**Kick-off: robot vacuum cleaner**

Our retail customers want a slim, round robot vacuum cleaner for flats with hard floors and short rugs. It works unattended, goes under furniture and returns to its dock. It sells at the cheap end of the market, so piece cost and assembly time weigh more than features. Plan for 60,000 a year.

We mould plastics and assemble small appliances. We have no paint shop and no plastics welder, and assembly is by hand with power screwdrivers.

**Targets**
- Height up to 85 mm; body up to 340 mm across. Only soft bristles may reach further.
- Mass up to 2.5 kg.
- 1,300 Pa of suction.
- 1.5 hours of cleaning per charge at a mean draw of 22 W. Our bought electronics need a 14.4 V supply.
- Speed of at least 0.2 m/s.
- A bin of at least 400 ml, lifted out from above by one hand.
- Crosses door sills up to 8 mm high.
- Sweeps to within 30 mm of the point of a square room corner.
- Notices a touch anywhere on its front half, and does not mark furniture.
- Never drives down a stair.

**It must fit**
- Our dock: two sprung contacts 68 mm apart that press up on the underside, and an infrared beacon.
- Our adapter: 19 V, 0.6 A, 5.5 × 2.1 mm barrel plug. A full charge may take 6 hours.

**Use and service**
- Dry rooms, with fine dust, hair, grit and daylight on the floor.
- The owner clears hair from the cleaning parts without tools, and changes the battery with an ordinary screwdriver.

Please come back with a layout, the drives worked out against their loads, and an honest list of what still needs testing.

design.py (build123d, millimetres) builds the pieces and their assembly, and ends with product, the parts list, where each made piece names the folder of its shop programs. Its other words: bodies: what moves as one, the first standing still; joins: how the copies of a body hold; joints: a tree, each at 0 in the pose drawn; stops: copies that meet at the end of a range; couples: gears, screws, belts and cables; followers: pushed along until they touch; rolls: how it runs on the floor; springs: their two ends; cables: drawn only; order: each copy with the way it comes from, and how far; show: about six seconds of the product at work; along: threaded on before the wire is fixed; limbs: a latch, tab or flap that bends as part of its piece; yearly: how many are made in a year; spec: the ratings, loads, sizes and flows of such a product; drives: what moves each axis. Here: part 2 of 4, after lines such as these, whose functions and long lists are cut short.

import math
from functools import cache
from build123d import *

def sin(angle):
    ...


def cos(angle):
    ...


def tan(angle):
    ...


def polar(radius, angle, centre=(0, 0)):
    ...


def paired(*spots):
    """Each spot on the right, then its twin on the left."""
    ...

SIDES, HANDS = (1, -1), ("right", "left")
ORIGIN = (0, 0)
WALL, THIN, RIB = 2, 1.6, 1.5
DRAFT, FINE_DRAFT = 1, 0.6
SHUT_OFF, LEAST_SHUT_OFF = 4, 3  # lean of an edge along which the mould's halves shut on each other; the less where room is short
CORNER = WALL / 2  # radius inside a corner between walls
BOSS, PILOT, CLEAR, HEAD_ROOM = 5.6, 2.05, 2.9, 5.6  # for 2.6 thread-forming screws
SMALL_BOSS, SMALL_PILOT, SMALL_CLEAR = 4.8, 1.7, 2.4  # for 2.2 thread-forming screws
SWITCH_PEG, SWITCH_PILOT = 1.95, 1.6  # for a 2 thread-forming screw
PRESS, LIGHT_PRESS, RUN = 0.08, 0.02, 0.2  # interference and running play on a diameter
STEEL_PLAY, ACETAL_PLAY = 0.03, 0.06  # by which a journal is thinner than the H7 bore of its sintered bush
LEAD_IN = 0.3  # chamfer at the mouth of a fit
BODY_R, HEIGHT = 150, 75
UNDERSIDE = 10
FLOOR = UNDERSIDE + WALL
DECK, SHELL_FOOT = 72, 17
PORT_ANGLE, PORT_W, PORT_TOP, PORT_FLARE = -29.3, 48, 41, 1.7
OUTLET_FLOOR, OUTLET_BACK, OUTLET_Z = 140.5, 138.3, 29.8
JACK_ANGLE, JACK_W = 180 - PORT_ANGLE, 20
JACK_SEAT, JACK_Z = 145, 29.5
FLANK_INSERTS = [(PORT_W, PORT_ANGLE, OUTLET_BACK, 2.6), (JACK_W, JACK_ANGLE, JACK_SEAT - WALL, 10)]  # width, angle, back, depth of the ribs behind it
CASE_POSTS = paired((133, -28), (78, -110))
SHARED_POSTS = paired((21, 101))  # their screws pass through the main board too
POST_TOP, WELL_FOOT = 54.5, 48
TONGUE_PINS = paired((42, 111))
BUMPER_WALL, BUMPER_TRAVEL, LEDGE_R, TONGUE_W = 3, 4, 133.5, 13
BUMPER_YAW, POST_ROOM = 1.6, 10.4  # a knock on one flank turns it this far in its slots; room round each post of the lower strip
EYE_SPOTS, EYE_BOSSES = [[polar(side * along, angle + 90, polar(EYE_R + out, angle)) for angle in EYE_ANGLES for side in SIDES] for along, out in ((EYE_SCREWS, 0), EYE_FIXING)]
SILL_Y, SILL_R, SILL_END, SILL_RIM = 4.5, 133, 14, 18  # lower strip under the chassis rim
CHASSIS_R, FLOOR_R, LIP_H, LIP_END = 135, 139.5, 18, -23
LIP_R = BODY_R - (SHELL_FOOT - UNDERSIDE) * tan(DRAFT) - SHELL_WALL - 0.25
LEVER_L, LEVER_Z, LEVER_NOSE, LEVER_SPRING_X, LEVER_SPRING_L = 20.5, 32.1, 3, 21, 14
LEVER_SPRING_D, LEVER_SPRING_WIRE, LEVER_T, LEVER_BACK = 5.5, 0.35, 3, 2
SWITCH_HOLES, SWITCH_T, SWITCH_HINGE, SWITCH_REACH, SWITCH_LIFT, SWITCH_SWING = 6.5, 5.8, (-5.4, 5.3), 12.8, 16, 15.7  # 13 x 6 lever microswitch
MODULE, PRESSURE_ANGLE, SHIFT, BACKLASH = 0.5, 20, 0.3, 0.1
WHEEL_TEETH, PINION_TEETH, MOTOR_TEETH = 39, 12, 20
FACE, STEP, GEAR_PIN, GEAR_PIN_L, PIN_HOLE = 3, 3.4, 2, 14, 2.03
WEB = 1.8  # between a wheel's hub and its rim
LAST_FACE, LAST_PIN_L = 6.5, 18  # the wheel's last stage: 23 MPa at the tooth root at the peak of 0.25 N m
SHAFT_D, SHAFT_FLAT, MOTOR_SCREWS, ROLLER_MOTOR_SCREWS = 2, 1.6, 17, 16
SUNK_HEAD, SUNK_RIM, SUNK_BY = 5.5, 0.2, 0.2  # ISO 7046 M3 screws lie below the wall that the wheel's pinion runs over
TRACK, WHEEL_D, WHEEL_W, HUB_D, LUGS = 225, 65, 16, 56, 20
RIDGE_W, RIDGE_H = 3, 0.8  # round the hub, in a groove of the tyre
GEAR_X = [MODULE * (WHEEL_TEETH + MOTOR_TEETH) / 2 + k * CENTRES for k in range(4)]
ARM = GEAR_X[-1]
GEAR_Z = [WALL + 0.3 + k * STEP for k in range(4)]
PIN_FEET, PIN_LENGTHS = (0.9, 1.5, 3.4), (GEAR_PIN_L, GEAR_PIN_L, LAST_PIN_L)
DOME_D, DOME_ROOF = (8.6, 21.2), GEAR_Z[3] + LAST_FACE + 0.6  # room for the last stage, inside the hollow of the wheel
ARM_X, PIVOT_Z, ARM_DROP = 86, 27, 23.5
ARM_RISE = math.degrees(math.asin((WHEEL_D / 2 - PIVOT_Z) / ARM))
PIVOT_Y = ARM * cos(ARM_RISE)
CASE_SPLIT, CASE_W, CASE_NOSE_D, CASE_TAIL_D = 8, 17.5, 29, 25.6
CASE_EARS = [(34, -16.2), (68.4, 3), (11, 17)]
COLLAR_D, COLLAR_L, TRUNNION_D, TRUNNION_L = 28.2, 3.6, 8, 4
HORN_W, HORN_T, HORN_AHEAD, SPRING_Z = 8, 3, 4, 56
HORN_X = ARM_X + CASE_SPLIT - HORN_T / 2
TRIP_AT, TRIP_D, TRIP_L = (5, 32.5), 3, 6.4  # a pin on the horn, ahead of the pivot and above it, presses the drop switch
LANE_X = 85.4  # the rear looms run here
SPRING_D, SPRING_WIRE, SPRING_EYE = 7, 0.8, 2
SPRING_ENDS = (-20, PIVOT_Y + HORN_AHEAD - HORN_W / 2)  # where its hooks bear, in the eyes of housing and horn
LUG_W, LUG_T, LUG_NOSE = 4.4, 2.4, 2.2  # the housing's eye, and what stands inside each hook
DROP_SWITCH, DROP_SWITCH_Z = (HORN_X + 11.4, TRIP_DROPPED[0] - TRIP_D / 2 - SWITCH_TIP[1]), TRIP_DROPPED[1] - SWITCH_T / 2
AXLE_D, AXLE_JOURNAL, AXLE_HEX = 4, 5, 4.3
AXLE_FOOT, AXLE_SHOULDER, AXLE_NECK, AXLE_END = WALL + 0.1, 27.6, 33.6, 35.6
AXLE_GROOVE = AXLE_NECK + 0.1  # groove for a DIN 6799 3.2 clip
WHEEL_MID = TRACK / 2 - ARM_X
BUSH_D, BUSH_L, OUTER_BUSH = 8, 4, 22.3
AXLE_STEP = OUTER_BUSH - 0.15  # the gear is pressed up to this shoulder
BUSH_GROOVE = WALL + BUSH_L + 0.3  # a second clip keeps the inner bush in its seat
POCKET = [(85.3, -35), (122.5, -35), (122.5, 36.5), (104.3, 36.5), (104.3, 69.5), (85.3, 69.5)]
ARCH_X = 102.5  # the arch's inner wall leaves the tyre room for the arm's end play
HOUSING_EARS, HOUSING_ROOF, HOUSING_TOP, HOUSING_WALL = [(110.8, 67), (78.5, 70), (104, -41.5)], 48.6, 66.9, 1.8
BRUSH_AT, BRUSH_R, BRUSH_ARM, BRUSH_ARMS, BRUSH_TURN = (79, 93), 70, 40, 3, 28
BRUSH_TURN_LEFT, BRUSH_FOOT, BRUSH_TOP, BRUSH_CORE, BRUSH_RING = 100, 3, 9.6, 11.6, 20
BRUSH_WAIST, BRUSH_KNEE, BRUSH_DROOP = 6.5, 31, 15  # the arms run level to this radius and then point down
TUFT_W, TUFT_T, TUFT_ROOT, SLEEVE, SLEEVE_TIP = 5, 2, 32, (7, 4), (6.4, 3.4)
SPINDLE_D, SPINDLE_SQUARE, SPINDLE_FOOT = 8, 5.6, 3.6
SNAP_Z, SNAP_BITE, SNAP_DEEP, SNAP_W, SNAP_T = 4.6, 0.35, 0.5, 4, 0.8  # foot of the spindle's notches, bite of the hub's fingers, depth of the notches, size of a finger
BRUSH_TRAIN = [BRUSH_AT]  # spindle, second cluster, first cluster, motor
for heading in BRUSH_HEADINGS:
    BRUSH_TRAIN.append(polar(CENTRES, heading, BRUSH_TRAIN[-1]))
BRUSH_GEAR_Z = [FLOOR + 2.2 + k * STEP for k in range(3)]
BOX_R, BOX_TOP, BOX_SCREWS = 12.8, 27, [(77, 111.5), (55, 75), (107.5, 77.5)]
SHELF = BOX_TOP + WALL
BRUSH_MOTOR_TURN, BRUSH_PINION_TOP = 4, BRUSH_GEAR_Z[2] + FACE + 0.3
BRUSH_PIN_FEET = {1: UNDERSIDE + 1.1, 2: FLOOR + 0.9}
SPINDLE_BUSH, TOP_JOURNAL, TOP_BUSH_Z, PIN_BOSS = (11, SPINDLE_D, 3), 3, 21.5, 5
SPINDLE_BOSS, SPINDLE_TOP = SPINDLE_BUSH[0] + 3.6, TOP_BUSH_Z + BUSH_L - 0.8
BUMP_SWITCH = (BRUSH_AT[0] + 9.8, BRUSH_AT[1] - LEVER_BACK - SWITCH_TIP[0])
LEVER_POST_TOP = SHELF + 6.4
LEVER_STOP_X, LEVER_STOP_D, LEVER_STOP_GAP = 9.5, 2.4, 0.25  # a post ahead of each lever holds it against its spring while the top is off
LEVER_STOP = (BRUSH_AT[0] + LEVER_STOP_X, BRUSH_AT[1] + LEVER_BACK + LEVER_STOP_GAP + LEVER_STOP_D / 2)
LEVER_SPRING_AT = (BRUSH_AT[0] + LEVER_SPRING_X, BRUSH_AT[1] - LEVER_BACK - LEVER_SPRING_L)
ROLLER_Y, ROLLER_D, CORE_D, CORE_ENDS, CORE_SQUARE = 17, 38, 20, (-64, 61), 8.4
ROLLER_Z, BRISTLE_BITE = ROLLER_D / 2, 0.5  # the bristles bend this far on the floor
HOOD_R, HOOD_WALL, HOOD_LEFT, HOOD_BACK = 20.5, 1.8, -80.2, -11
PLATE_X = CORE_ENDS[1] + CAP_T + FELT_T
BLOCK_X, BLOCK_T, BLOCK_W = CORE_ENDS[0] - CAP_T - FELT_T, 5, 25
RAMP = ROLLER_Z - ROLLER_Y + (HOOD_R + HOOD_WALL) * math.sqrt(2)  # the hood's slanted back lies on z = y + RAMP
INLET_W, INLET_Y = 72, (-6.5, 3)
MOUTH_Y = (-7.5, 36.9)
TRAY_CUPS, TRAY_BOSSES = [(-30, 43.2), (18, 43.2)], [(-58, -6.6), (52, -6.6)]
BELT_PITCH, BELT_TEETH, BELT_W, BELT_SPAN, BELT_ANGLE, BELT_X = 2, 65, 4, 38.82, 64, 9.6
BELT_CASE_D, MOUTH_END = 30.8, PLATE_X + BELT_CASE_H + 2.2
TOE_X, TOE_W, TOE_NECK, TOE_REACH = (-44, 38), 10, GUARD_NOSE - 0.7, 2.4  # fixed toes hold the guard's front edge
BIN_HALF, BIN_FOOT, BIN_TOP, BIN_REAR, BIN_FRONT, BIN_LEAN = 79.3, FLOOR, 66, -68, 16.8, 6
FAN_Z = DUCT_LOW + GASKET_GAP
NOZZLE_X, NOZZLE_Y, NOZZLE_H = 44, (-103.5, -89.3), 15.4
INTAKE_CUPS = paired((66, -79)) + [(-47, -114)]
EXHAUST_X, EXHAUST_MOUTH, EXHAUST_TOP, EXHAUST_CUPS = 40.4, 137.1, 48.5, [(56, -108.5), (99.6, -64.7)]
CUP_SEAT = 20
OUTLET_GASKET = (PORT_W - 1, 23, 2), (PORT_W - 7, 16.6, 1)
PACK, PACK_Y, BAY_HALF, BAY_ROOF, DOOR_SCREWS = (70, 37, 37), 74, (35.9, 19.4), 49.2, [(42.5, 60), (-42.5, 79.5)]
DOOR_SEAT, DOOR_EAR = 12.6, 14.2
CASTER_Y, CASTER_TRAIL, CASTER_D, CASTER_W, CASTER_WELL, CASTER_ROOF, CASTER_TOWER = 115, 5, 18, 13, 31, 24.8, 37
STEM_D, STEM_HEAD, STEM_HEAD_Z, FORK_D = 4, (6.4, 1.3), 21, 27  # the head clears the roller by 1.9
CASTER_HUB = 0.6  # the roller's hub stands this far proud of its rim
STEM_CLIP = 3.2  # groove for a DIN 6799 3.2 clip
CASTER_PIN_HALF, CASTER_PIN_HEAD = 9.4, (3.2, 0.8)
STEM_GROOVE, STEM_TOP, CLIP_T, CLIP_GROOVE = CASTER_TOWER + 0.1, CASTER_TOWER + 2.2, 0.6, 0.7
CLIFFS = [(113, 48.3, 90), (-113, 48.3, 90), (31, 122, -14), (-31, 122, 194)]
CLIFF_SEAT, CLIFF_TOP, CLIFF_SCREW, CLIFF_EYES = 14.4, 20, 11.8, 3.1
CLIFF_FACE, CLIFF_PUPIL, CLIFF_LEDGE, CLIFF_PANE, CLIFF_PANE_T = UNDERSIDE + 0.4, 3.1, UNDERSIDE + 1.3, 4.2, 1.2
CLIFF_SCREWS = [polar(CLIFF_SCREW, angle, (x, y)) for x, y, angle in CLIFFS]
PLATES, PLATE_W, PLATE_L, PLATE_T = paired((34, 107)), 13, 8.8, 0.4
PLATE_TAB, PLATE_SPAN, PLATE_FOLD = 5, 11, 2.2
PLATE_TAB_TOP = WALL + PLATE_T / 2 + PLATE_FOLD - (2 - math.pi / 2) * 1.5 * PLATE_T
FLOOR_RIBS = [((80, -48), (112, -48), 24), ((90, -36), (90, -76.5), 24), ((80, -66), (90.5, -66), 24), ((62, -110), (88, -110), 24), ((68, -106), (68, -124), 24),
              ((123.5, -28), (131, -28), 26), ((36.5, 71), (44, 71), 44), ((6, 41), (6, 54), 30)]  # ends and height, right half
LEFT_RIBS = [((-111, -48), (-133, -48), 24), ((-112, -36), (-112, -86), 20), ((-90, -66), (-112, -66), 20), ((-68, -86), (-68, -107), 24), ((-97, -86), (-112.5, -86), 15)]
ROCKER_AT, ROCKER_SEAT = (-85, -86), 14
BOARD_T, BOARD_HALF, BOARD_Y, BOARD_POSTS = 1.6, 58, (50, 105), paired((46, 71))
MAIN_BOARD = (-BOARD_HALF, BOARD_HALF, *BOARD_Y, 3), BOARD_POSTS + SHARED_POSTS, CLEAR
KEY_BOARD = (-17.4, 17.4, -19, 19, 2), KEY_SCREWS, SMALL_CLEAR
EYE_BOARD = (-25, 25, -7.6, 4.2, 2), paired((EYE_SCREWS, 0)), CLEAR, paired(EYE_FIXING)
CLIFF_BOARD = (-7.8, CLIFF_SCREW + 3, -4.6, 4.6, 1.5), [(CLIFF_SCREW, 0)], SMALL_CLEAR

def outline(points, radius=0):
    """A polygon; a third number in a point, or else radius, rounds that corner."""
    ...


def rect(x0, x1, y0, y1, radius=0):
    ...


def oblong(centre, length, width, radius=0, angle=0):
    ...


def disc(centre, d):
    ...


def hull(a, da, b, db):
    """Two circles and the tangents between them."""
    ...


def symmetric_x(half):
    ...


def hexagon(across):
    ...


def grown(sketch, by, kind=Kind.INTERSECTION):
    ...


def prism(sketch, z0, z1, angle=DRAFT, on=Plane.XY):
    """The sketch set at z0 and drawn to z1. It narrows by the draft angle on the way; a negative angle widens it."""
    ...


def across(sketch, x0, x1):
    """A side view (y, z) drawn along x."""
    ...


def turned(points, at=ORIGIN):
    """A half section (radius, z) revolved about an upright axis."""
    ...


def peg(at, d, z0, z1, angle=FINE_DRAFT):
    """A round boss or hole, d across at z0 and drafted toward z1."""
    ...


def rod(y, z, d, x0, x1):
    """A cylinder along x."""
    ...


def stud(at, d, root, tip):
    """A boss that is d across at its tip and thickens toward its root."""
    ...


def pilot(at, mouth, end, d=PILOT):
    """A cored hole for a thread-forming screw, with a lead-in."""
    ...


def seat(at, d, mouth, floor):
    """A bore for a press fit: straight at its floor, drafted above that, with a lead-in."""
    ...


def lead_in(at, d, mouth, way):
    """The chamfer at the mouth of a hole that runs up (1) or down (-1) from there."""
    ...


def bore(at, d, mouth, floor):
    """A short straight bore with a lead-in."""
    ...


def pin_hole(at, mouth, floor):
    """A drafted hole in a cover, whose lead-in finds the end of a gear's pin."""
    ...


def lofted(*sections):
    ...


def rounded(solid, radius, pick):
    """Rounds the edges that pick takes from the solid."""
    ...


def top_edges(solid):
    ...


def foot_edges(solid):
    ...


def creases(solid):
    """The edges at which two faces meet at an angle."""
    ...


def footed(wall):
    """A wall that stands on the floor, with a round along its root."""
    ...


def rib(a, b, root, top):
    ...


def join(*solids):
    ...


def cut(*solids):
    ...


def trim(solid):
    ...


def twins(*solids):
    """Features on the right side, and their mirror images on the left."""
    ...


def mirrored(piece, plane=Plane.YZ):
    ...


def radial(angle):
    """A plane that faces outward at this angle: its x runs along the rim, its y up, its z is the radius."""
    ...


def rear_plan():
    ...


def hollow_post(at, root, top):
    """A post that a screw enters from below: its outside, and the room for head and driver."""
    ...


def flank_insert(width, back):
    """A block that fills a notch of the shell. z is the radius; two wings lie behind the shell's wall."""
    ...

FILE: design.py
@cache
def make_exhaust_outlet():
    floor = OUTLET_FLOOR
    with BuildPart() as outlet:
        join(flank_insert(PORT_W, OUTLET_BACK))
        cut(prism(rect(-PORT_W / 2 + 2, PORT_W / 2 - 2, 20.6, PORT_TOP - 2, 2), 152, floor))
        with BuildSketch(Plane.XY.offset(floor)):  # slots in the pocket's floor
            with Locations((0, OUTLET_Z)):
                with GridLocations(4.2, 0, 10, 1):
                    SlotOverall(15, 2.8, rotation=90)
        extrude(amount=OUTLET_BACK - floor, mode=Mode.SUBTRACT)
    return outlet.part


@cache
def make_jack_holder():
    with BuildPart() as holder:
        join(flank_insert(JACK_W, JACK_SEAT - WALL))
        cut(prism(rect(-JACK_W / 2 + 2, JACK_W / 2 - 2, SHELL_FOOT + 2.2, PORT_TOP - 2, 2), 152, JACK_SEAT), peg((0, JACK_Z), 8.2, 140, 152, 0))
    return holder.part


def brush_level(r):
    """Height of the middle of a side brush's arm, and of its tuft when that hangs free."""
    return BRUSH_WAIST - max(r - BRUSH_KNEE, 0) * tan(BRUSH_DROOP)


def brush_section(r, width, thick):
    return Plane.YZ.offset(r) * oblong((0, brush_level(r)), width, thick, 0.45 * thick)


@cache
def make_tuft():
    """As the floor bends it. Free, it runs straight on from its sleeve and ends 5 below the floor."""
    root, sleeve = [(r, brush_level(r)) for r in (TUFT_ROOT, BRUSH_ARM)]
    touch = (BRUSH_ARM + (sleeve[1] - TUFT_T / 2) / tan(BRUSH_DROOP / 2), TUFT_T / 2)
    with BuildLine(Plane.XZ) as path:
        Line(root, sleeve)
        TangentArc(sleeve, touch, tangent=(cos(BRUSH_DROOP), -sin(BRUSH_DROOP)))
        Line(touch, (BRUSH_R, TUFT_T / 2))
    with BuildPart() as tuft:
        with BuildSketch(Plane.YZ.offset(BRUSH_R)):
            add(oblong((0, TUFT_T / 2), TUFT_W, TUFT_T, 0.45 * TUFT_T))
        sweep(path=path.line)
    return tuft.part


def brush_core():
    """The outside of the hub, with six keys for the rubber."""
    keys = [prism(oblong(polar(BRUSH_CORE / 2, 60 * k), 2.4, 1.6, 0, 60 * k), BRUSH_TOP - 1.6, BRUSH_FOOT + 1.6, FINE_DRAFT) for k in range(6)]
    return peg(ORIGIN, BRUSH_CORE, BRUSH_TOP - 1.6, BRUSH_FOOT) + peg(ORIGIN, BRUSH_CORE, BRUSH_TOP - 1.6, BRUSH_TOP) + keys


@cache
def make_brush_hub():
    """Two fingers hang in its socket and snap into the notches of the spindle. A firm pull frees them."""
    socket, root = SPINDLE_SQUARE + 0.1, BRUSH_TOP - 1
    inner, tip, low, high = socket / 2, SPINDLE_SQUARE / 2 - SNAP_BITE, SNAP_Z + 0.1, SNAP_Z + 1.3
    finger = [(inner, root + 0.2), (inner, high), (tip, high), (tip, low + SNAP_BITE), (inner, low - 0.05), (inner + SNAP_T, low - 0.05), (inner + SNAP_T, root + 0.2)]
    with BuildPart() as hub:
        join(brush_core())
        cut(prism(oblong(ORIGIN, socket, socket), BRUSH_FOOT, BRUSH_TOP, 0), prism(oblong(ORIGIN, socket, socket), BRUSH_TOP - LEAD_IN, BRUSH_TOP, -45))
        cut(prism(disc(ORIGIN, BRUSH_CORE - 2.4) & rect(-inner, inner, -BRUSH_CORE, BRUSH_CORE), BRUSH_FOOT, root, 0))  # room for the fingers to bend
        join(*[across(outline([(side * y, z) for y, z in finger]), -SNAP_W / 2, SNAP_W / 2) for side in SIDES])
    return hub.part


def brush_moulding():
    """Ring and arms, before the room for hub and tufts is taken out."""
    r, low, high = BRUSH_RING / 2, BRUSH_FOOT + 0.5, BRUSH_TOP - 0.5
    with BuildPart() as rubber:
        join(turned([(r / 2, low), (r - 0.6, low, 1.5), (r, BRUSH_WAIST), (r - 0.2, high, 0.5), (r / 2, high)]))
        with PolarLocations(0, BRUSH_ARMS):
            add(lofted(brush_section(r - 2, *SLEEVE), brush_section(BRUSH_KNEE, *SLEEVE), brush_section(BRUSH_ARM, *SLEEVE_TIP)))
    return rubber.part


@cache
def make_brush_arms():
    """Soft rubber, Shore 70 A: 0.6 N folds an arm back under the bumper, and it bends up over a sill."""
    with BuildPart() as arms:
        join(brush_moulding())
        cut(brush_core())
        with PolarLocations(0, BRUSH_ARMS):
            add(make_tuft(), mode=Mode.SUBTRACT)
    return arms.part



def chassis_plan():
    with BuildSketch() as plan:
        add(grown(rear_plan(), -0.6))
        add(disc(ORIGIN, 2 * LIP_R), mode=Mode.INTERSECT)
        add(disc((0, SILL_Y), 2 * CHASSIS_R) & rect(-BODY_R, BODY_R, 0, BODY_R))
        for x, y in EYE_SPOTS:  # room for the posts of the lower strip, which go back and swing sideways
            sway = abs(y - TONGUE_PINS[0][1]) * tan(BUMPER_YAW)
            add(oblong((x, y - BUMPER_TRAVEL / 2), POST_ROOM + 2 * sway, POST_ROOM + BUMPER_TRAVEL, POST_ROOM / 2), mode=Mode.SUBTRACT)
    return prism(plan.sketch, 0, HEIGHT, 0)


def pocket_wall(z0, z1):
    return prism(grown(outline(POCKET, 3), WALL, Kind.ARC), z0, z1, FINE_DRAFT)


def saddles():
    """The two bearings of a wheel arm's pivot."""
    return rod(PIVOT_Y, PIVOT_Z, COLLAR_D + RUN, ARM_X - 5, ARM_X), rod(PIVOT_Y, PIVOT_Z, TRUNNION_D + RUN, ARM_X + CASE_W, ARM_X + CASE_W + 5)


def bay(grow, z0, z1):
    return rounded(prism(oblong((0, PACK_Y), 2 * (BAY_HALF[0] + grow), 2 * (BAY_HALF[1] + grow), 2 + grow), z0, z1), CORNER + grow, top_edges)


def door_ear(at, d):
    return hull(at, d, (math.copysign(BAY_HALF[0] - 2, at[0]), at[1]), d)


def lead_gap():
    return prism(rect(-30, -8.8, PACK_Y - BAY_HALF[1] - 4, PACK_Y - BAY_HALF[1] + 1.5), 24, BAY_ROOF + WALL + 1, -SHUT_OFF)


def belt_plane(x):
    """Faces +x at the roller's axis; its own x points to the roller's motor."""
    return Plane((x, ROLLER_Y, ROLLER_Z), x_dir=(0, cos(BELT_ANGLE), sin(BELT_ANGLE)), z_dir=(1, 0, 0))


def belt_opening(z, x0):
    """Fits round the belt case, which dips through a plate whose top is at z."""
    half = math.sqrt((BELT_CASE_D / 2) ** 2 - (ROLLER_Z - z) ** 2) + 0.4
    return rect(x0, MOUTH_END - RUN, ROLLER_Y - half, ROLLER_Y + half)


def sill_line(grow):
    """Where the floor steps up over the bumper's lower strip. It goes round the brush boxes."""
    bulge = box_outline(BOX_R + 0.3 + WALL + grow)
    return disc((0, SILL_Y), 2 * (SILL_R - BUMPER_TRAVEL - 0.5 + grow)) + bulge + bulge.mirror(Plane.YZ)


def chassis_dish():
    with BuildPart() as dish:
        join(turned([(0, UNDERSIDE), (FLOOR_R, UNDERSIDE), (LIP_R, SHELL_FOOT), (LIP_R - LIP_H * tan(DRAFT), SHELL_FOOT + LIP_H),
                     (LIP_R - 1.95, SHELL_FOOT + LIP_H), (LIP_R - 2.2, SHELL_FOOT + 0.6, 1.5 * CORNER), (FLOOR_R - 0.4, FLOOR, 1.5 * CORNER), (0, FLOOR)]))
        cut(prism(rect(-BODY_R, BODY_R, LIP_END, BODY_R), SHELL_FOOT - 0.3, 40, -DRAFT))  # the lip ends where the shell turns in
        front = rect(-BODY_R, BODY_R, SILL_END - BUMPER_TRAVEL - 1, BODY_R)
        join(prism(grown(front, WALL) - sill_line(-WALL), FLOOR, CLIFF_SEAT, 0))
        cut(prism(front - sill_line(0), 0, CLIFF_SEAT - WALL, 0))
        trim(chassis_plan())
    return dish.part


@cache
def make_chassis():
    case_posts = [hollow_post(at, FLOOR, POST_TOP) for at in CASE_POSTS + SHARED_POSTS]
    board_posts = [hollow_post(at, FLOOR, POST_TOP - 8) for at in BOARD_POSTS]
    cups = TRAY_CUPS + INTAKE_CUPS + EXHAUST_CUPS
    caster, bay_front, (tie_x, tie_y) = (0, CASTER_Y), PACK_Y + BAY_HALF[1], SHARED_POSTS[0]
    with BuildPart() as chassis:
        join(chassis_dish())
        # wheel pockets with the lower halves of the pivot saddles
        join(*twins(footed(pocket_wall(FLOOR, PIVOT_Z))), *[stud(at, BOSS, FLOOR, PIVOT_Z) for at in paired(*HOUSING_EARS)])
        cut(*twins(prism(outline(POCKET, 3), UNDERSIDE, PIVOT_Z, -FINE_DRAFT), *saddles()))
        # battery bay, caster well and switch pocket
        join(footed(bay(1.8, UNDERSIDE, BAY_ROOF + WALL)), *[prism(door_ear(at, 12.2), FLOOR, DOOR_EAR + WALL) for at in DOOR_SCREWS], *[stud(at, BOSS, FLOOR, 23) for at in DOOR_SCREWS])
        caster_well = rounded(peg(caster, CASTER_WELL + 3.6, FLOOR, CASTER_ROOF + WALL), CORNER + 1.8, top_edges)
        join(caster_well, footed(caster_well) & prism(sill_line(-CORNER), FLOOR, CLIFF_SEAT, 0), stud(caster, 8, CASTER_ROOF, CASTER_TOWER))
        join(prism(oblong(ROCKER_AT, 26, 21, 3), FLOOR, ROCKER_SEAT + 1.5))
        cut(bay(0, UNDERSIDE, BAY_ROOF), lead_gap(), rounded(peg(caster, CASTER_WELL, UNDERSIDE, CASTER_ROOF), CORNER, top_edges), peg(caster, STEM_D + RUN / 2, CASTER_ROOF, CASTER_TOWER, -FINE_DRAFT))
        cut(*[prism(door_ear(at, 9), UNDERSIDE, DOOR_EAR) for at in DOOR_SCREWS], *[pilot(at, DOOR_EAR, 22) for at in DOOR_SCREWS])
        cut(rounded(prism(oblong(ROCKER_AT, 22, 17, 1.5), UNDERSIDE, ROCKER_SEAT), CORNER, top_edges), prism(oblong(ROCKER_AT, 13.5, 8.5), ROCKER_SEAT, 20, 0))  # cut-out of a 15 x 10.5 rocker switch
        # ribs, posts and bosses
        join(*twins(*[rib(a, b, FLOOR, top) for a, b, top in FLOOR_RIBS]), *[rib(a, b, FLOOR, top) for a, b, top in LEFT_RIBS])
        join(*[outside for outside, _ in case_posts + board_posts], *[stud(at, BOSS, POST_TOP - 8, POST_TOP) for at in BOARD_POSTS])
        join(*[stud(at, BOSS, CLIFF_SEAT if at[1] > BRUSH_AT[1] else FLOOR, BOX_TOP) for at in paired(*BOX_SCREWS)], *[stud(at, BOSS, FLOOR, CUP_SEAT) for at in cups])
        join(*twins(prism(rect(tie_x - 4, tie_x + 4, bay_front + 0.4, tie_y), FLOOR, BAY_ROOF - 1, FINE_DRAFT)))  # hollow ties from the bay to the front posts
        cut(*twins(prism(rect(tie_x - 2, tie_x + 2, bay_front + 1.8, tie_y), UNDERSIDE, BAY_ROOF - 1 - WALL, FINE_DRAFT)))
        cut(*[inside for _, inside in case_posts + board_posts], *[peg(at, CLEAR, POST_TOP - 3, POST_TOP, 0) for at in CASE_POSTS + SHARED_POSTS])
        cut(*[pilot(at, POST_TOP, POST_TOP - 8) for at in BOARD_POSTS], *[pilot(at, CUP_SEAT, FLOOR) for at in cups])
        cut(*[pilot(at, BOX_TOP, CLIFF_SEAT) for at in paired(*BOX_SCREWS)], *[pilot(at, PIVOT_Z, FLOOR) for at in paired(*HOUSING_EARS)])
        # cliff sensor seats
        join(*[prism(oblong((x, y), 17, 10.4, 2, angle), FLOOR, CLIFF_SEAT, 0) for x, y, angle in CLIFFS], *[stud(at, SMALL_BOSS, FLOOR, CLIFF_TOP) for at in CLIFF_SCREWS])
        cut(*[prism(oblong((x, y), 13.6, 6.8, 1.2, angle), UNDERSIDE, CLIFF_SEAT, -FINE_DRAFT) for x, y, angle in CLIFFS], *[pilot(at, CLIFF_TOP, FLOOR, SMALL_PILOT) for at in CLIFF_SCREWS])
        # roller mouth, brush spindles, charge plates
        with BuildSketch(Plane.XY.offset(UNDERSIDE)):
            add(rect(HOOD_LEFT, PLATE_X, *MOUTH_Y, 2))
            add(belt_opening(FLOOR, PLATE_X - 3))
            for x in TOE_X:
                add(rect(x - TOE_W / 2 - 0.3, x + TOE_W / 2 + 0.3, TOE_NECK - WALL - TOE_REACH - 0.6, TOE_NECK + RUN))
            for at in TRAY_BOSSES:
                add(hull(at, 7, (at[0], MOUTH_Y[0] - 3), 7), mode=Mode.SUBTRACT)
            with Locations(*TRAY_BOSSES):
                Circle(CLEAR / 2)
            with Locations(*paired(BRUSH_AT)):
                Circle((SPINDLE_BOSS + RUN) / 2)
            with Locations(*paired(BRUSH_TRAIN[1])):
                Circle((PIN_BOSS + RUN) / 2)
            with Locations(*[(x, y + end * (PLATE_SPAN / 2 + 0.4)) for x, y in PLATES for end in SIDES]):
                Rectangle(PLATE_TAB + 0.6, 1.8)
        extrude(amount=WALL, mode=Mode.SUBTRACT)
        # seats for the flank inserts, guides for the bin
        cut(*[prism(outline(symmetric_x([(width / 2 + 4, SHELL_FOOT), (width / 2 + 4.4, 40)])), 134, 152, 0, radial(angle)) for width, angle, _, _ in FLANK_INSERTS])
        join(*twins(footed(prism(rect(BIN_HALF - 0.5, BIN_HALF + 1.8, -70, -13), FLOOR, 46, FINE_DRAFT))))
        # sills that close the exhaust duct's two mouths from below
        sill, sill_top = polar(EXHAUST_MOUTH - 1, PORT_ANGLE), OUTLET_Z - OUTLET_GASKET[1][1] / 2
        join(footed(prism(oblong(sill, 2, PORT_W, 0, PORT_ANGLE), FLOOR, sill_top, FINE_DRAFT)) & prism(oblong(sill, 8, PORT_W - 7.6, 0, PORT_ANGLE), FLOOR, sill_top, LEAST_SHUT_OFF))
        join(prism(rect(40.5, 42.4, *NOZZLE_Y), FLOOR, FAN_Z - 0.6, FINE_DRAFT))
        dish = turned([(0, FLOOR), (FLOOR_R + 0.5, FLOOR), (LIP_R - 1, SHELL_FOOT + 0.2), (LIP_R - 1, PORT_TOP), (0, PORT_TOP)])
        for width, angle, back, depth in FLANK_INSERTS:  # two ribs hold each insert against the shell's wall; the jack's take the push of the plug
            ribs = [oblong(polar(side * (width / 2 + 2.3), angle + 90, polar(back - 0.05 - depth / 2, angle)), depth, 2.2, 0, angle) for side in SIDES]
            join(*[prism(plan, FLOOR, JACK_Z + 4, FINE_DRAFT) & dish for plan in ribs])
    return chassis.part


@cache
def make_battery_door():
    with BuildPart() as door:
        join(prism(oblong((0, PACK_Y), 2 * BAY_HALF[0] - 0.4, 2 * BAY_HALF[1] - 0.4, 2), UNDERSIDE, FLOOR), *[prism(door_ear(at, 8.6), UNDERSIDE, DOOR_EAR) for at in DOOR_SCREWS])
        cut(prism(oblong((0, PACK_Y), PACK[0] + 0.6, PACK[1]), FLOOR, DOOR_EAR, 0))
        cut(*[peg(at, HEAD_ROOM, UNDERSIDE, DOOR_SEAT, 0) for at in DOOR_SCREWS], *[peg(at, CLEAR, UNDERSIDE, 15, 0) for at in DOOR_SCREWS])
    return door.part


@cache
def make_cliff_cup():
    """Opaque. Lamp and receiver each have a tunnel and a window of their own; the web between them runs down to the outer face."""
    eyes, pane_top = paired((CLIFF_EYES, 0)), CLIFF_LEDGE + CLIFF_PANE_T
    with BuildPart() as cup:
        join(prism(oblong(ORIGIN, 15.6, 9, 1.5), CLIFF_SEAT, CLIFF_TOP), prism(oblong(ORIGIN, 13.45, 6.65, 1.2), CLIFF_SEAT, CLIFF_FACE, FINE_DRAFT))
        cut(*[prism(oblong(at, 4.8, 4.6, 1), CLIFF_TOP, pane_top, FINE_DRAFT) for at in eyes])
        cut(*[peg(at, CLIFF_PANE, CLIFF_LEDGE, pane_top, 0) for at in eyes], *[peg(at, CLIFF_PUPIL, CLIFF_FACE, CLIFF_LEDGE, 0) for at in eyes])
    return cup.part


@cache
def make_cliff_window():
    """Infrared-passing; glued onto the ledge of its tunnel, flush with the cup's face."""
    pupil, r, top = (CLIFF_PUPIL - RUN / 2) / 2, (CLIFF_PANE - RUN / 2) / 2, CLIFF_LEDGE + CLIFF_PANE_T
    with BuildPart() as window:
        join(turned([(0, CLIFF_FACE), (pupil, CLIFF_FACE), (pupil, CLIFF_LEDGE), (r - LEAD_IN, CLIFF_LEDGE), (r, CLIFF_LEDGE + LEAD_IN), (r, top), (0, top)]))
        cut(prism(rect(r - 0.4, 2 * r, -r, r), CLIFF_LEDGE, top, 0))  # a flat takes the gate
    return window.part


def charge_plate(folded):
    """Lies under the floor; two tabs pass through it and are folded over. z = 0 is the floor's underside."""
    t, r, half, fold = PLATE_T, PLATE_T, PLATE_SPAN / 2, PLATE_FOLD
    top = WALL + t / 2
    with BuildLine(Plane.YZ) as path:
        if folded:
            FilletPolyline((half - fold, top), (half, top), (half, -t / 2), (-half, -t / 2), (-half, top), (fold - half, top), radius=r + t / 2)
        else:
            FilletPolyline((half, PLATE_TAB_TOP), (half, -t / 2), (-half, -t / 2), (-half, PLATE_TAB_TOP), radius=r + t / 2)
    with BuildPart() as plate:
        with BuildSketch(Plane(path.line @ 0, x_dir=(1, 0, 0), z_dir=path.line % 0)):
            Rectangle(PLATE_TAB, t)
        sweep(path=path.line)
        join(prism(oblong(ORIGIN, PLATE_W, PLATE_L, 1), -t, 0, 0))
    return plate.part


@cache
def make_charge_plate():
    return charge_plate(True)


@cache
def make_caster_fork():
    """Its cheeks are skids that lift the nose over a sill; under a knock its rim bears on the roof of the well."""
    cheek = outline([(-CASTER_TRAIL - 4, STEM_HEAD_Z), (-CASTER_TRAIL - 3.6, 3.4, 2.5), (-2.5, 3.4, 2.5), (9.2, UNDERSIDE + 0.2, 1), (9.4, STEM_HEAD_Z)])
    inner = CASTER_W / 2 + 0.3
    with BuildPart() as fork:
        join(peg(ORIGIN, FORK_D, STEM_HEAD_Z, CASTER_ROOF - 0.35) - peg(ORIGIN, FORK_D - 3.2, CASTER_ROOF, STEM_HEAD_Z + 2.4), peg(ORIGIN, 8, STEM_HEAD_Z, CASTER_ROOF))
        join(*twins(across(cheek, inner - 1, inner + 4) & prism(rect(inner - 0.1, inner + 2.7, -15, 15), STEM_HEAD_Z, 3, FINE_DRAFT)))
        cut(bore(ORIGIN, STEM_D - PRESS / 2, STEM_HEAD_Z, 30), rod(-CASTER_TRAIL, CASTER_D / 2, GEAR_PIN - LIGHT_PRESS, -15, 15))
    return fork.part


@cache
def make_caster_roller():
    """Only its hub touches the fork."""
    r, half, rim, bore = CASTER_D / 2, CASTER_W / 2, CASTER_W / 2 - CASTER_HUB, (GEAR_PIN + RUN) / 2
    with BuildPart() as roller:
        with BuildSketch(Plane.XZ):
            with BuildLine():
                ThreePointArc((r - 1.2, -rim), (r, 0), (r - 1.2, rim))
                Polyline((r - 1.2, rim), (6.2, rim), (6, 1), (2.9, 1), (2.8, half), (bore, half), (bore, -half), (2.8, -half), (2.9, -1), (6, -1), (6.2, -rim), (r - 1.2, -rim))
            make_face()
        revolve(axis=Axis.Z)
    return roller.part


def clip_groove(d, z):
    return turned([(d / 2, z), (d, z), (d, z + CLIP_GROOVE), (d / 2, z + CLIP_GROOVE)])


@cache
def make_caster_stem():
    r, head, foot = STEM_D / 2, STEM_HEAD[0] / 2, STEM_HEAD_Z - STEM_HEAD[1]
    with BuildPart() as stem:
        join(turned([(0, foot), (head, foot, 0.4), (head, STEM_HEAD_Z), (r, STEM_HEAD_Z), (r, STEM_TOP - 0.3), (r - 0.3, STEM_TOP), (0, STEM_TOP)]))
        cut(clip_groove(STEM_CLIP, STEM_GROOVE))
    return stem.part


def caster_pin_section():
    r, half, (head, high) = GEAR_PIN / 2, CASTER_PIN_HALF, CASTER_PIN_HEAD
    return [(0, -half), (r - 0.2, -half), (r, 0.2 - half), (r, half), (head / 2, half), (head / 2, half + high), (0, half + high)]


@cache
def make_caster_pin():
    """Knurled under its head."""
    with BuildPart() as pin:
        join(turned(caster_pin_section()))
    return pin.part


def board_blank(shape, holes, d, small_holes=()):
    with BuildPart() as board:
        with BuildSketch():
            add(shape)
            with Locations(*holes):
                Circle(d / 2, mode=Mode.SUBTRACT)
            for at in small_holes:
                add(disc(at, SMALL_CLEAR), mode=Mode.SUBTRACT)
        extrude(amount=BOARD_T)
    return board.part


@cache
def make_main_board():
    return board_blank(rect(*MAIN_BOARD[0]), *MAIN_BOARD[1:])


@cache
def make_key_board():
    return board_blank(rect(*KEY_BOARD[0]), *KEY_BOARD[1:])


@cache
def make_infrared_board():
    return board_blank(rect(*EYE_BOARD[0]), *EYE_BOARD[1:])


@cache
def make_cliff_board():
    return board_blank(rect(*CLIFF_BOARD[0]), *CLIFF_BOARD[1:])


# ---------------------------------------------------------------- gears

@cache
def toothed(teeth, shift):
    """Involute spur gear with its first tooth on +x."""
    pitch = MODULE * teeth / 2
    base, root, tip = pitch * cos(PRESSURE_ANGLE), pitch - MODULE * (1.25 - shift), pitch + MODULE * (0.92 + shift)
    foot = max(base, root)

    def half_tooth(r):
        roll = math.acos(base / r)
        at_pitch = (math.pi / 2 + 2 * shift * tan(PRESSURE_ANGLE)) / teeth - BACKLASH / (4 * pitch)
        return math.degrees(at_pitch + tan(PRESSURE_ANGLE) - math.radians(PRESSURE_ANGLE) - math.tan(roll) + roll)

    edges = []
    for k in range(teeth):
        angle = 360 * k / teeth
        up, down = [[polar(r, angle + way * half_tooth(r)) for r in (foot, 0.6 * foot + 0.4 * tip, tip)] for way in (-1, 1)]
        gap = [down[0], polar(root, angle + half_tooth(foot)), polar(root, angle + 360 / teeth - half_tooth(foot)), polar(foot, angle + 360 / teeth - half_tooth(foot))]
        edges += [Edge.make_three_point_arc(*up), Edge.make_line(up[2], down[2]), Edge.make_three_point_arc(*down[::-1])]
        edges += [Edge.make_line(a, b) for a, b in zip(gap, gap[1:]) if math.dist(a, b) > 0.001]
    return Face(Wire(edges))


def meshed(teeth, other_teeth, other_turn, heading):
    """The turn at which a gear meshes with another; heading leads from the other to this one."""
    return (heading + 180 - (180 - other_teeth * (heading - other_turn)) / teeth) % (360 / teeth)


def flatted(d, flat):
    return disc(ORIGIN, d) & rect(-d, flat - d / 2, -d, d)


def wheel_blank(hub_d, face=FACE):
    """A 39-tooth wheel with a thinner web between hub and rim."""
    deep = face - WEB
    return prism(toothed(WHEEL_TEETH, -SHIFT), 0, face, 0) - turned([(hub_d / 2, 0), (7.4, 0), (7.2, deep), (hub_d / 2 + 0.2, deep)])


def cluster(face):
    """A wheel, and on it a pinion for a wheel of this face."""
    with BuildPart() as gear:
        join(wheel_blank(5.4), prism(toothed(PINION_TEETH, SHIFT), FACE, STEP + face + 0.2, 0))
        cut(peg(ORIGIN, GEAR_PIN + 0.12, 0, 12, 0))
        if face > FACE:
            cut(peg(ORIGIN, GEAR_PIN + 0.5, 0, FACE - 0.6, 3 * DRAFT))  # keeps the core pin short
    return gear.part


@cache
def make_cluster_gear():
    return cluster(FACE)


@cache
def make_last_cluster_gear():
    return cluster(LAST_FACE)


def shaft_seat(d, flat, mouth):
    """A D-shaped press fit. The foot of its lead-in stops on the end of the shaft's flat."""
    return prism(flatted(d - LIGHT_PRESS, flat - LIGHT_PRESS), mouth + LEAD_IN, 20, 0), lead_in(ORIGIN, d - LIGHT_PRESS, mouth, 1)


def pinion(teeth):
    with BuildPart() as gear:
        join(prism(toothed(teeth, SHIFT), 0, FACE + 0.6, 0))
        cut(*shaft_seat(SHAFT_D, SHAFT_FLAT, 0))
    return gear.part


@cache
def make_wheel_pinion():
    return pinion(MOTOR_TEETH)


@cache
def make_brush_pinion():
    return pinion(PINION_TEETH)


@cache
def make_axle_gear():
    top, r = AXLE_STEP - GEAR_Z[3], (AXLE_D - STEEL_PLAY - PRESS / 2) / 2
    flare = (top - LEAD_IN - LAST_FACE) * tan(FINE_DRAFT)
    with BuildPart() as gear:
        join(wheel_blank(7.2, LAST_FACE), peg(ORIGIN, 7.2, LAST_FACE, top))
        cut(turned([(0, 0), (r, 0), (r, LAST_FACE), (r + flare, top - LEAD_IN), (r + LEAD_IN, top), (0, top)]))
    return gear.part

@cache
def make_spindle_gear():
    """Output of a side brush drive, with its journals and notched square. It stands at its own height."""
    low, half = BRUSH_GEAR_Z[0], SPINDLE_SQUARE / 2
    floor = half - SNAP_DEEP
    notch = [(half + 1, SNAP_Z - 1), (floor, SNAP_Z + SNAP_DEEP), (floor, SNAP_Z + 1.5), (half + 1, SNAP_Z + 1.5)]
    bevel = [(floor, SPINDLE_FOOT), (half + 1, SPINDLE_FOOT), (half + 1, SPINDLE_FOOT + SNAP_DEEP + 1)]  # spreads the hub's fingers
    with BuildPart() as gear:
        join(Pos(0, 0, low) * wheel_blank(10.6), peg(ORIGIN, SPINDLE_D - ACETAL_PLAY, BRUSH_TOP, low, 0), stud(ORIGIN, 4.2, low + FACE, TOP_BUSH_Z - 0.2))
        join(peg(ORIGIN, TOP_JOURNAL - ACETAL_PLAY, low + FACE, SPINDLE_TOP, 0))
        join(prism(oblong(ORIGIN, SPINDLE_SQUARE, SPINDLE_SQUARE, 0.4), SPINDLE_FOOT, BRUSH_TOP, 0))
        cut(peg(ORIGIN, 2.4, SPINDLE_FOOT, low + 1))  # keeps the walls even
        cut(*[across(outline([(side * y, z) for y, z in shape]), -5, 5) for shape in (notch, bevel) for side in SIDES])
    return gear.part


# ---------------------------------------------------------------- wheel arms. The left one is drawn, with +y up.

def case_ear(at):
    return hull(at, 5.6, (min(at[0], ARM), 0), 5.6)


def case_outline(ears=True):
    with BuildSketch() as case:
        add(hull(ORIGIN, CASE_NOSE_D, (ARM, 0), CASE_TAIL_D))
        for at in CASE_EARS * ears:
            add(case_ear(at))
    return case.sketch


def case_room(z0, z1):
    return prism(grown(case_outline(False), -WALL), z0, z1)


def horn_point(ahead, up):
    """A place on the arm, from its distances ahead of the pivot and above it."""
    return polar(math.hypot(ahead, up), math.degrees(math.atan2(up, -ahead)) - ARM_RISE)


HORN_EYE, HORN_LUG = [horn_point(SPRING_ENDS[1] - PIVOT_Y + ahead, SPRING_Z - PIVOT_Z) for ahead in (SPRING_EYE / 2, 2 - LUG_NOSE)]


def countersink(at, top):
    """For an ISO 7046 M3 screw whose head ends at top."""
    r, rim = SUNK_HEAD / 2 + 0.1, top - SUNK_RIM + 0.1
    return turned([(0, 0), (1.6, 0), (1.6, rim - r + 1.6), (r, rim), (r, WALL), (0, WALL)], at)


@cache
def make_left_gear_case():
    pins = [(x, 0) for x in GEAR_X[:3]]
    with BuildPart() as case:
        join(prism(case_outline(False), CASE_SPLIT, 0), *[prism(case_ear(at), CASE_SPLIT, CASE_SPLIT - WALL) for at in CASE_EARS])
        horn = hull(horn_point(HORN_AHEAD, 8), HORN_W, horn_point(HORN_AHEAD, TRIP_AT[1] - 0.5), HORN_W) + outline([horn_point(*at) for at in ((5, 6), (12, 6), (7, 21), (5, 21))])
        horn += hull(HORN_EYE, 4, HORN_LUG, 4)
        join(prism(horn, CASE_SPLIT, CASE_SPLIT - HORN_T, FINE_DRAFT), stud(horn_point(*TRIP_AT), TRIP_D, CASE_SPLIT, CASE_SPLIT + TRIP_L))  # horn for the spring, with its gusset and pin
        join(prism(grown(case_outline(False), -1.05), CASE_SPLIT, CASE_SPLIT + 1, 0), peg(ORIGIN, COLLAR_D, 0, -COLLAR_L))  # lap and pivot collar
        cut(case_room(CASE_SPLIT + 1, WALL), peg(ORIGIN, 24.8, 0, -COLLAR_L, -FINE_DRAFT))
        join(*[stud(at, 4.5, WALL, z - 0.1) for at, z in zip(pins, GEAR_Z)], peg((ARM, 0), BUSH_D + 3.4, WALL, WALL + BUSH_L))
        cut(*[bore(at, PIN_HOLE, z - 0.1, foot) for at, z, foot in zip(pins, GEAR_Z, PIN_FEET)], seat((ARM, 0), BUSH_D - PRESS / 2, WALL + BUSH_L, WALL))
        cut(peg(ORIGIN, 6.6, 0, WALL, 0), *[countersink((0, side * MOTOR_SCREWS / 2), WALL - SUNK_BY) for side in SIDES])  # face of a 370 motor
        cut(*[peg(at, SMALL_CLEAR, 0, CASE_SPLIT, 0) for at in CASE_EARS], peg(HORN_EYE, SPRING_EYE, 0, CASE_SPLIT, 0))
    return case.part


@cache
def make_left_gear_cover():
    pins, axle, roof = [(x, 0) for x in GEAR_X[:3]], (ARM, 0), CASE_W - THIN
    dome, mouths = hull(pins[2], DOME_D[0], axle, DOME_D[1]), [z + STEP + face + 0.35 for z, face in zip(GEAR_Z, (FACE, FACE, LAST_FACE))]
    with BuildPart() as cover:
        join(prism(case_outline(), CASE_SPLIT, CASE_W), peg(axle, BUSH_D + 4, CASE_W, OUTER_BUSH + BUSH_L + 1), peg(ORIGIN, TRUNNION_D, CASE_W, CASE_W + TRUNNION_L))
        join(prism(grown(dome, THIN), CASE_W, DOME_ROOF + THIN), peg(pins[2], 4.6, CASE_W, PIN_FEET[2] + LAST_PIN_L + 1.2))
        cut(rounded(case_room(CASE_SPLIT, roof), CORNER, top_edges), prism(dome, roof - CORNER, DOME_ROOF), prism(grown(case_outline(False), -0.95), CASE_SPLIT, CASE_SPLIT + 1.1, 0))
        join(*[stud(at, 4.5, root, mouth) for at, root, mouth in zip(pins, (roof, roof, DOME_ROOF), mouths)])
        cut(*[pin_hole(at, mouth, foot + length + 0.15) for at, mouth, foot, length in zip(pins, mouths, PIN_FEET, PIN_LENGTHS)], peg(ORIGIN, 4.4, roof, CASE_W + TRUNNION_L - THIN))
        cut(peg(axle, BUSH_D + 0.8, roof, OUTER_BUSH), seat(axle, BUSH_D - PRESS / 2, OUTER_BUSH, OUTER_BUSH + BUSH_L), peg(axle, AXLE_JOURNAL + 0.8, 30, roof, -2 * DRAFT))
        cut(*[pilot(at, CASE_SPLIT, roof, SMALL_PILOT) for at in CASE_EARS])
        join(stud((-3.8, 0), 2.4, roof, GEAR_Z[0] + FACE + 1.1))  # keeps the pinion on its shaft
    return cover.part


@cache
def make_right_gear_case():
    return mirrored(make_left_gear_case(), Plane.XZ)


@cache
def make_right_gear_cover():
    return mirrored(make_left_gear_cover(), Plane.XZ)


@cache
def make_axle():
    with BuildPart() as axle:
        r, journal = (AXLE_D - STEEL_PLAY) / 2, (AXLE_JOURNAL - STEEL_PLAY) / 2
        join(turned([(0, AXLE_FOOT), (r - LEAD_IN, AXLE_FOOT), (r, AXLE_FOOT + LEAD_IN), (r, AXLE_STEP), (journal, AXLE_STEP), (journal, AXLE_SHOULDER),
                     (r, AXLE_SHOULDER), (r, AXLE_END - LEAD_IN), (r - LEAD_IN, AXLE_END), (0, AXLE_END)]))
        join(prism(hexagon(AXLE_HEX), AXLE_SHOULDER, AXLE_NECK, 0))
        cut(clip_groove(STEM_CLIP, AXLE_GROOVE), clip_groove(STEM_CLIP, BUSH_GROOVE))
    return axle.part


def hub_outside(grow):
    """Six keys turn the tyre, and a ridge keeps it from walking sideways."""
    r, half = HUB_D / 2 + grow, RIDGE_W / 2
    with BuildSketch() as rim:
        Circle(r)
        with PolarLocations(HUB_D / 2, 6):
            Rectangle(2, 3)
    with BuildPart() as outside:
        join(*[prism(rim.sketch, 0, way * WHEEL_W / 2, FINE_DRAFT) for way in SIDES])
        join(turned([(r - 1, -half), (r + RIDGE_H - 0.1, -half), (r + RIDGE_H, 0), (r + RIDGE_H - 0.1, half), (r - 1, half)]))
    return outside.part


@cache
def make_wheel_hub():
    half, foot, recess = WHEEL_W / 2, AXLE_SHOULDER - WHEEL_MID, AXLE_NECK - WHEEL_MID
    with BuildPart() as hub:
        join(hub_outside(0))
        cut(rounded(peg(ORIGIN, HUB_D - 4, -half, half - WALL), CORNER, top_edges))
        join(stud(ORIGIN, 9.4, half - WALL, foot), peg(ORIGIN, 18, half - WALL, recess - WALL))
        join(*[prism(oblong(polar(15, 60 * k), 23.4, 1.2, 0, 60 * k), half - WALL, half - 5, FINE_DRAFT) for k in range(6)])
        cut(prism(hexagon(AXLE_HEX), recess, foot, 0), prism(hexagon(AXLE_HEX), foot + LEAD_IN, foot, -30), peg(ORIGIN, 15, recess, half, 0))  # the recess takes the clip
    return hub.part


@cache
def make_tyre():
    half, r = WHEEL_W / 2, WHEEL_D / 2
    with BuildPart() as tyre:
        for way in SIDES:  # two staggered rows of lugs
            with BuildSketch() as tread:
                Circle(r)
                with PolarLocations(r, LUGS, 90 / LUGS * way):
                    Rectangle(4, 4, mode=Mode.SUBTRACT)
            join(prism(tread.sketch, 0, way * half, FINE_DRAFT))
        join(peg(ORIGIN, WHEEL_D - 0.6, -1, 1, 0))
        cut(hub_outside(-0.6))  # stretched over the hub
    return tyre.part


def horn_reach():
    """Where the horn's rear edge meets the housing's roof when the wheel has dropped."""
    edge = HORN_AHEAD - HORN_W / 2
    return PIVOT_Y + edge / cos(ARM_DROP) - (HOUSING_ROOF + HOUSING_WALL - PIVOT_Z) * tan(ARM_DROP)


def switch_holes(at):
    """The inner hole of a microswitch sits on a peg, the outer one takes a screw."""
    return [(at[0] + side * SWITCH_HOLES / 2, at[1]) for side in (-1, 1)]


@cache
def housing_form(grow):
    """A low roof over the gear case and an arch over the wheel, with rounded edges."""
    arch = rod(1.3, PIVOT_Z, 2 * (HOUSING_TOP - PIVOT_Z - CORNER), 90, 130) & prism(rect(ARCH_X + CORNER, 135, -50, 50), PIVOT_Z, HEIGHT, FINE_DRAFT)
    with BuildPart() as form:
        join(prism(grown(outline(POCKET, 3), 0.15 - CORNER, Kind.ARC), PIVOT_Z, HEIGHT, FINE_DRAFT))
        cut(prism(rect(70, 130, -50, 80), HOUSING_ROOF - CORNER, HEIGHT, 0) - arch)
        offset(amount=CORNER + grow, kind=Kind.ARC)
        split(bisect_by=Plane.XY.offset(PIVOT_Z))
    return form.part


def lug_window():
    """The core reaches through the roof here, under the spring's eye."""
    return prism(rect(HORN_X - LUG_W / 2 - 0.3, HORN_X + LUG_W / 2 + 0.3, SPRING_ENDS[0] - SPRING_EYE - 1, SPRING_ENDS[0] + LUG_NOSE + 0.3), SPRING_Z - LUG_T / 2, HOUSING_ROOF, -LEAST_SHUT_OFF)


@cache
def make_right_wheel_housing():
    roof, rim_x = HOUSING_ROOF + HOUSING_WALL, ARM_X + CASE_SPLIT
    seat_y, (inner, outer) = SPRING_ENDS[0], switch_holes(DROP_SWITCH)
    with BuildPart() as housing:
        join(housing_form(HOUSING_WALL), *[prism(hull(at, 6.6, (min(max(at[0], 90), 100), min(max(at[1], -30), 64)), 6.6), PIVOT_Z, PIVOT_Z + WALL, 0) for at in HOUSING_EARS])
        join(stud(inner, SMALL_BOSS, HOUSING_ROOF, DROP_SWITCH_Z), peg(inner, SWITCH_PEG, DROP_SWITCH_Z, DROP_SWITCH_Z + 4), stud(outer, SMALL_BOSS, PIVOT_Z, DROP_SWITCH_Z))
        cut(pilot(outer, DROP_SWITCH_Z, roof, SWITCH_PILOT), prism(oblong((rim_x + TRIP_L / 2, PIVOT_Y + TRIP_AT[0]), TRIP_L + 1.2, TRIP_D + 1.2), HOUSING_ROOF, roof, 0))
        cut(housing_form(0), *saddles(), *[peg(at, CLEAR, PIVOT_Z, PIVOT_Z + WALL, 0) for at in HOUSING_EARS])
        join(prism(oblong((rim_x, 0), 6, 2), WHEEL_D / 2 + CASE_TAIL_D / 2, HOUSING_ROOF, -FINE_DRAFT))  # the robot's weight rests on this rib
        cut(prism(rect(HORN_X - HORN_T / 2 - 0.6, HORN_X + HORN_T / 2 + 0.6, horn_reach(), PIVOT_Y + HORN_AHEAD + HORN_W / 2 + 0.6), HOUSING_ROOF, roof, 0))
        join(rib((LANE_X + 2.4, -18), (LANE_X + 2.4, 18), roof, 61))  # keeps the looms off the spring
        lug = rect(HORN_X - LUG_W / 2, HORN_X + LUG_W / 2, seat_y - 7, seat_y + LUG_NOSE, 1)  # a post with an eye for the spring's rear hook
        join(prism(lug, SPRING_Z + LUG_T / 2, roof, -FINE_DRAFT), rib((HORN_X, seat_y - 12), (HORN_X, seat_y - 6), roof, SPRING_Z - 1))
        cut(lug_window(), peg((HORN_X, seat_y - SPRING_EYE / 2), SPRING_EYE, roof, HEIGHT, 0))
    return housing.part


@cache
def make_left_wheel_housing():
    return mirrored(make_right_wheel_housing())


def coil(d, wire, length):
    with BuildPart() as spring:
        with BuildSketch():
            Circle(d / 2)
            Circle(d / 2 - wire, mode=Mode.SUBTRACT)
        extrude(amount=length)
    return spring.part


@cache
def make_wheel_spring():
    return coil(SPRING_D, SPRING_WIRE, SPRING_ENDS[1] - SPRING_ENDS[0])


# ---------------------------------------------------------------- side brush drives and bumper levers. The right one is drawn.

def box_outline(r):
    return grown(outline(BRUSH_TRAIN), r, Kind.ARC)


@cache
def make_right_brush_box():
    spindle, second, first, motor = BRUSH_TRAIN
    floor = FLOOR + 1.8
    with BuildPart() as box:
        join(rounded(prism(box_outline(BOX_R), BOX_TOP, FLOOR), CORNER + THIN, foot_edges))
        cut(rounded(prism(box_outline(BOX_R - THIN), BOX_TOP, floor), CORNER, foot_edges))
        join(peg(spindle, SPINDLE_BOSS, UNDERSIDE + 0.2, FLOOR, 0), peg(second, PIN_BOSS, UNDERSIDE + 0.2, FLOOR, 0))  # these locate it in the floor
        join(stud(first, 4.5, floor, BRUSH_GEAR_Z[1] - 0.3), stud(motor, 3.6, floor, BRUSH_GEAR_Z[2] - 0.9))  # the second keeps the pinion on its shaft
        cut(peg(spindle, SPINDLE_D + 0.8, 0, BOX_TOP, 0), bore(spindle, SPINDLE_BUSH[0] - PRESS, floor, BRUSH_GEAR_Z[0] - SPINDLE_BUSH[2]))
        cut(bore(second, PIN_HOLE, floor, BRUSH_PIN_FEET[1]), bore(first, PIN_HOLE, BRUSH_GEAR_Z[1] - 0.3, BRUSH_PIN_FEET[2]))
    return box.part


@cache
def make_right_brush_cover():
    spindle, second, first, motor = BRUSH_TRAIN
    (x, y), (inner, outer) = LEVER_SPRING_AT, switch_holes(BUMP_SWITCH)
    with BuildPart() as cover:
        with BuildSketch(Plane.XY.offset(BOX_TOP)):
            add(box_outline(BOX_R))
            add(outline([(spindle[0] - 4, y - 2), (x + 11, y - 2), (x + 11, y + 5), (x + 2, spindle[1] - 2), (spindle[0] - 4, spindle[1] - 2)], 2))  # shelf for switch and spring
            for at, near in zip(BOX_SCREWS, (spindle, first, (x, y + 4))):
                add(hull(at, 7, near, 7))
            with Locations(*BOX_SCREWS):
                Circle(CLEAR / 2, mode=Mode.SUBTRACT)
        extrude(amount=WALL)
        join(prism(box_outline(BOX_R - THIN - 0.1) - box_outline(BOX_R - THIN - 1.1) - disc(motor, 24), BOX_TOP - 1, BOX_TOP, 0))  # lap
        join(stud(spindle, 9, BOX_TOP, TOP_BUSH_Z), stud(second, 4.5, BOX_TOP, BRUSH_GEAR_Z[1] + FACE + 0.15), stud(first, 4.5, BOX_TOP, BRUSH_GEAR_Z[2] + FACE + 0.15))
        join(peg(spindle, 6 + RUN / 4, SHELF, LEVER_POST_TOP), peg(inner, SWITCH_PEG, SHELF, SHELF + 4), stud(outer, SMALL_BOSS, BOX_TOP, BOX_TOP - 4.4))
        join(prism(rect(x - 4.4, x + 4.4, y - 1.7, y + 5, 0.5), SHELF, LEVER_Z + 3, FINE_DRAFT))  # seat of the lever's spring
        join(stud(LEVER_STOP, LEVER_STOP_D, SHELF, LEVER_Z + LEVER_T / 2))
        cut(prism(rect(x - 2.9, x + 2.9, y, y + 6), LEVER_Z, SHELF, FINE_DRAFT), prism(rect(x - 2.9, x + 2.9, y, y + 6), LEVER_Z, 40, -FINE_DRAFT))
        cut(seat(spindle, 6 - PRESS / 2, TOP_BUSH_Z, TOP_BUSH_Z + BUSH_L), pilot(spindle, LEVER_POST_TOP, BOX_TOP), pilot(outer, SHELF, BOX_TOP - 3.2, SWITCH_PILOT))
        cut(*[pin_hole(BRUSH_TRAIN[stage], BRUSH_GEAR_Z[stage] + FACE + 0.15, foot + GEAR_PIN_L + 0.15) for stage, foot in BRUSH_PIN_FEET.items()])
        cut(peg(motor, 6.3, BOX_TOP, SHELF, 0), *[peg(polar(side * MOTOR_SCREWS / 2, BRUSH_MOTOR_TURN, motor), 2.2, BOX_TOP, SHELF, 0) for side in SIDES])  # face of an RF-500 motor
    return cover.part


@cache
def make_left_brush_box():
    return mirrored(make_right_brush_box())


@cache
def make_left_brush_cover():
    return mirrored(make_right_brush_cover())


@cache
def make_bumper_lever():
    """Its nose follows the bumper; its back carries the spring and works the switch."""
    with BuildPart() as lever:
        with BuildSketch(Plane.XY.offset(-LEVER_T / 2)):
            Circle(4.8)
            add(rect(0, LEVER_SPRING_X + 3, -LEVER_BACK, LEVER_BACK))
            add(disc((LEVER_L, 0.5), 2 * LEVER_NOSE - 1))
            add(hull((LEVER_SPRING_X, 0), 2.8, (LEVER_SPRING_X, -LEVER_BACK - 2.2), 2.4))  # spigot in the spring
        extrude(amount=LEVER_T)
        join(peg(ORIGIN, 9.4, SHELF - LEVER_Z, LEVER_Z - SHELF, 0))
        cut(peg(ORIGIN, 6 + RUN, -5, 5, 0))
    return lever.part


@cache
def make_lever_spring():
    return coil(LEVER_SPRING_D, LEVER_SPRING_WIRE, LEVER_SPRING_L)


# ---------------------------------------------------------------- roller unit

def hood_section(r, foot):
    """The roller's hood from the side: round in front, slanted behind, where the bin sits on it."""
    wall = r - HOOD_R - HOOD_WALL
    ramp, top, back = RAMP + wall * math.sqrt(2), ROLLER_Z + r, HOOD_BACK - wall
    lean = (ROLLER_Z - foot) * tan(DRAFT)
    with BuildSketch() as section:
        with BuildLine():
            arc = ThreePointArc(polar(r, 1, (ROLLER_Y, ROLLER_Z)), polar(r, 45, (ROLLER_Y, ROLLER_Z)), (ROLLER_Y, top))
            Polyline(arc @ 1, (top - ramp, top), (back, back + ramp), (back - lean - 0.1, foot), (ROLLER_Y + r + lean, foot), arc @ 0)
        make_face()
        for kink in ((top - ramp, top), (back, back + ramp)):
            fillet(section.vertices().sort_by_distance((*kink, 0))[0], 2 * CORNER + r - HOOD_R)
    return section.sketch


@cache
def hood_room():
    guide_end = BLOCK_X - 1.3
    with BuildPart() as room:
        join(across(hood_section(HOOD_R, 0), -90, 90))
        trim(prism(rect(HOOD_LEFT - 0.1, PLATE_X + 0.15, -30, 60), 0, 50, 0.5))
        cut(*[prism(rect(-85, guide_end, y - 0.6, y + 0.6), 0, 45, -0.5) for y in (ROLLER_Y - BLOCK_W / 2 - 1, ROLLER_Y + BLOCK_W / 2 + 1)])  # guides for the bearing block
        fillet((creases(room.part) - foot_edges(room.part)).filter_by(lambda edge: abs(edge.center().X - guide_end) > 1), CORNER)
    return room.part


def belt_outline(grow=0):
    with BuildSketch() as case:
        add(hull(ORIGIN, BELT_CASE_D, (BELT_SPAN, 0), 14))
        add(disc((BELT_SPAN, 0), 26.8))
        fillet(case.vertices().filter_by_position(Axis.X, BELT_SPAN / 2, BELT_SPAN), 2 * CORNER)
    return grown(case.sketch, grow) if grow else case.sketch


def inlet(z0, z1, ramp):
    return prism(rect(-INLET_W / 2, INLET_W / 2, *INLET_Y, 3), z0, z1, 0) & across(outline([(-12, -12 + ramp - 6), (8, 8 + ramp - 6), (8, 8 + ramp + 6), (-12, -12 + ramp + 6)]), -50, 50)


def cup(at):
    """A hollow ear that sits over a boss of the chassis."""
    return peg(at, BOSS + 4.2, FLOOR, CUP_SEAT + WALL), [peg(at, BOSS + 0.7, FLOOR, CUP_SEAT), peg(at, CLEAR, CUP_SEAT, CUP_SEAT + WALL, 0)]
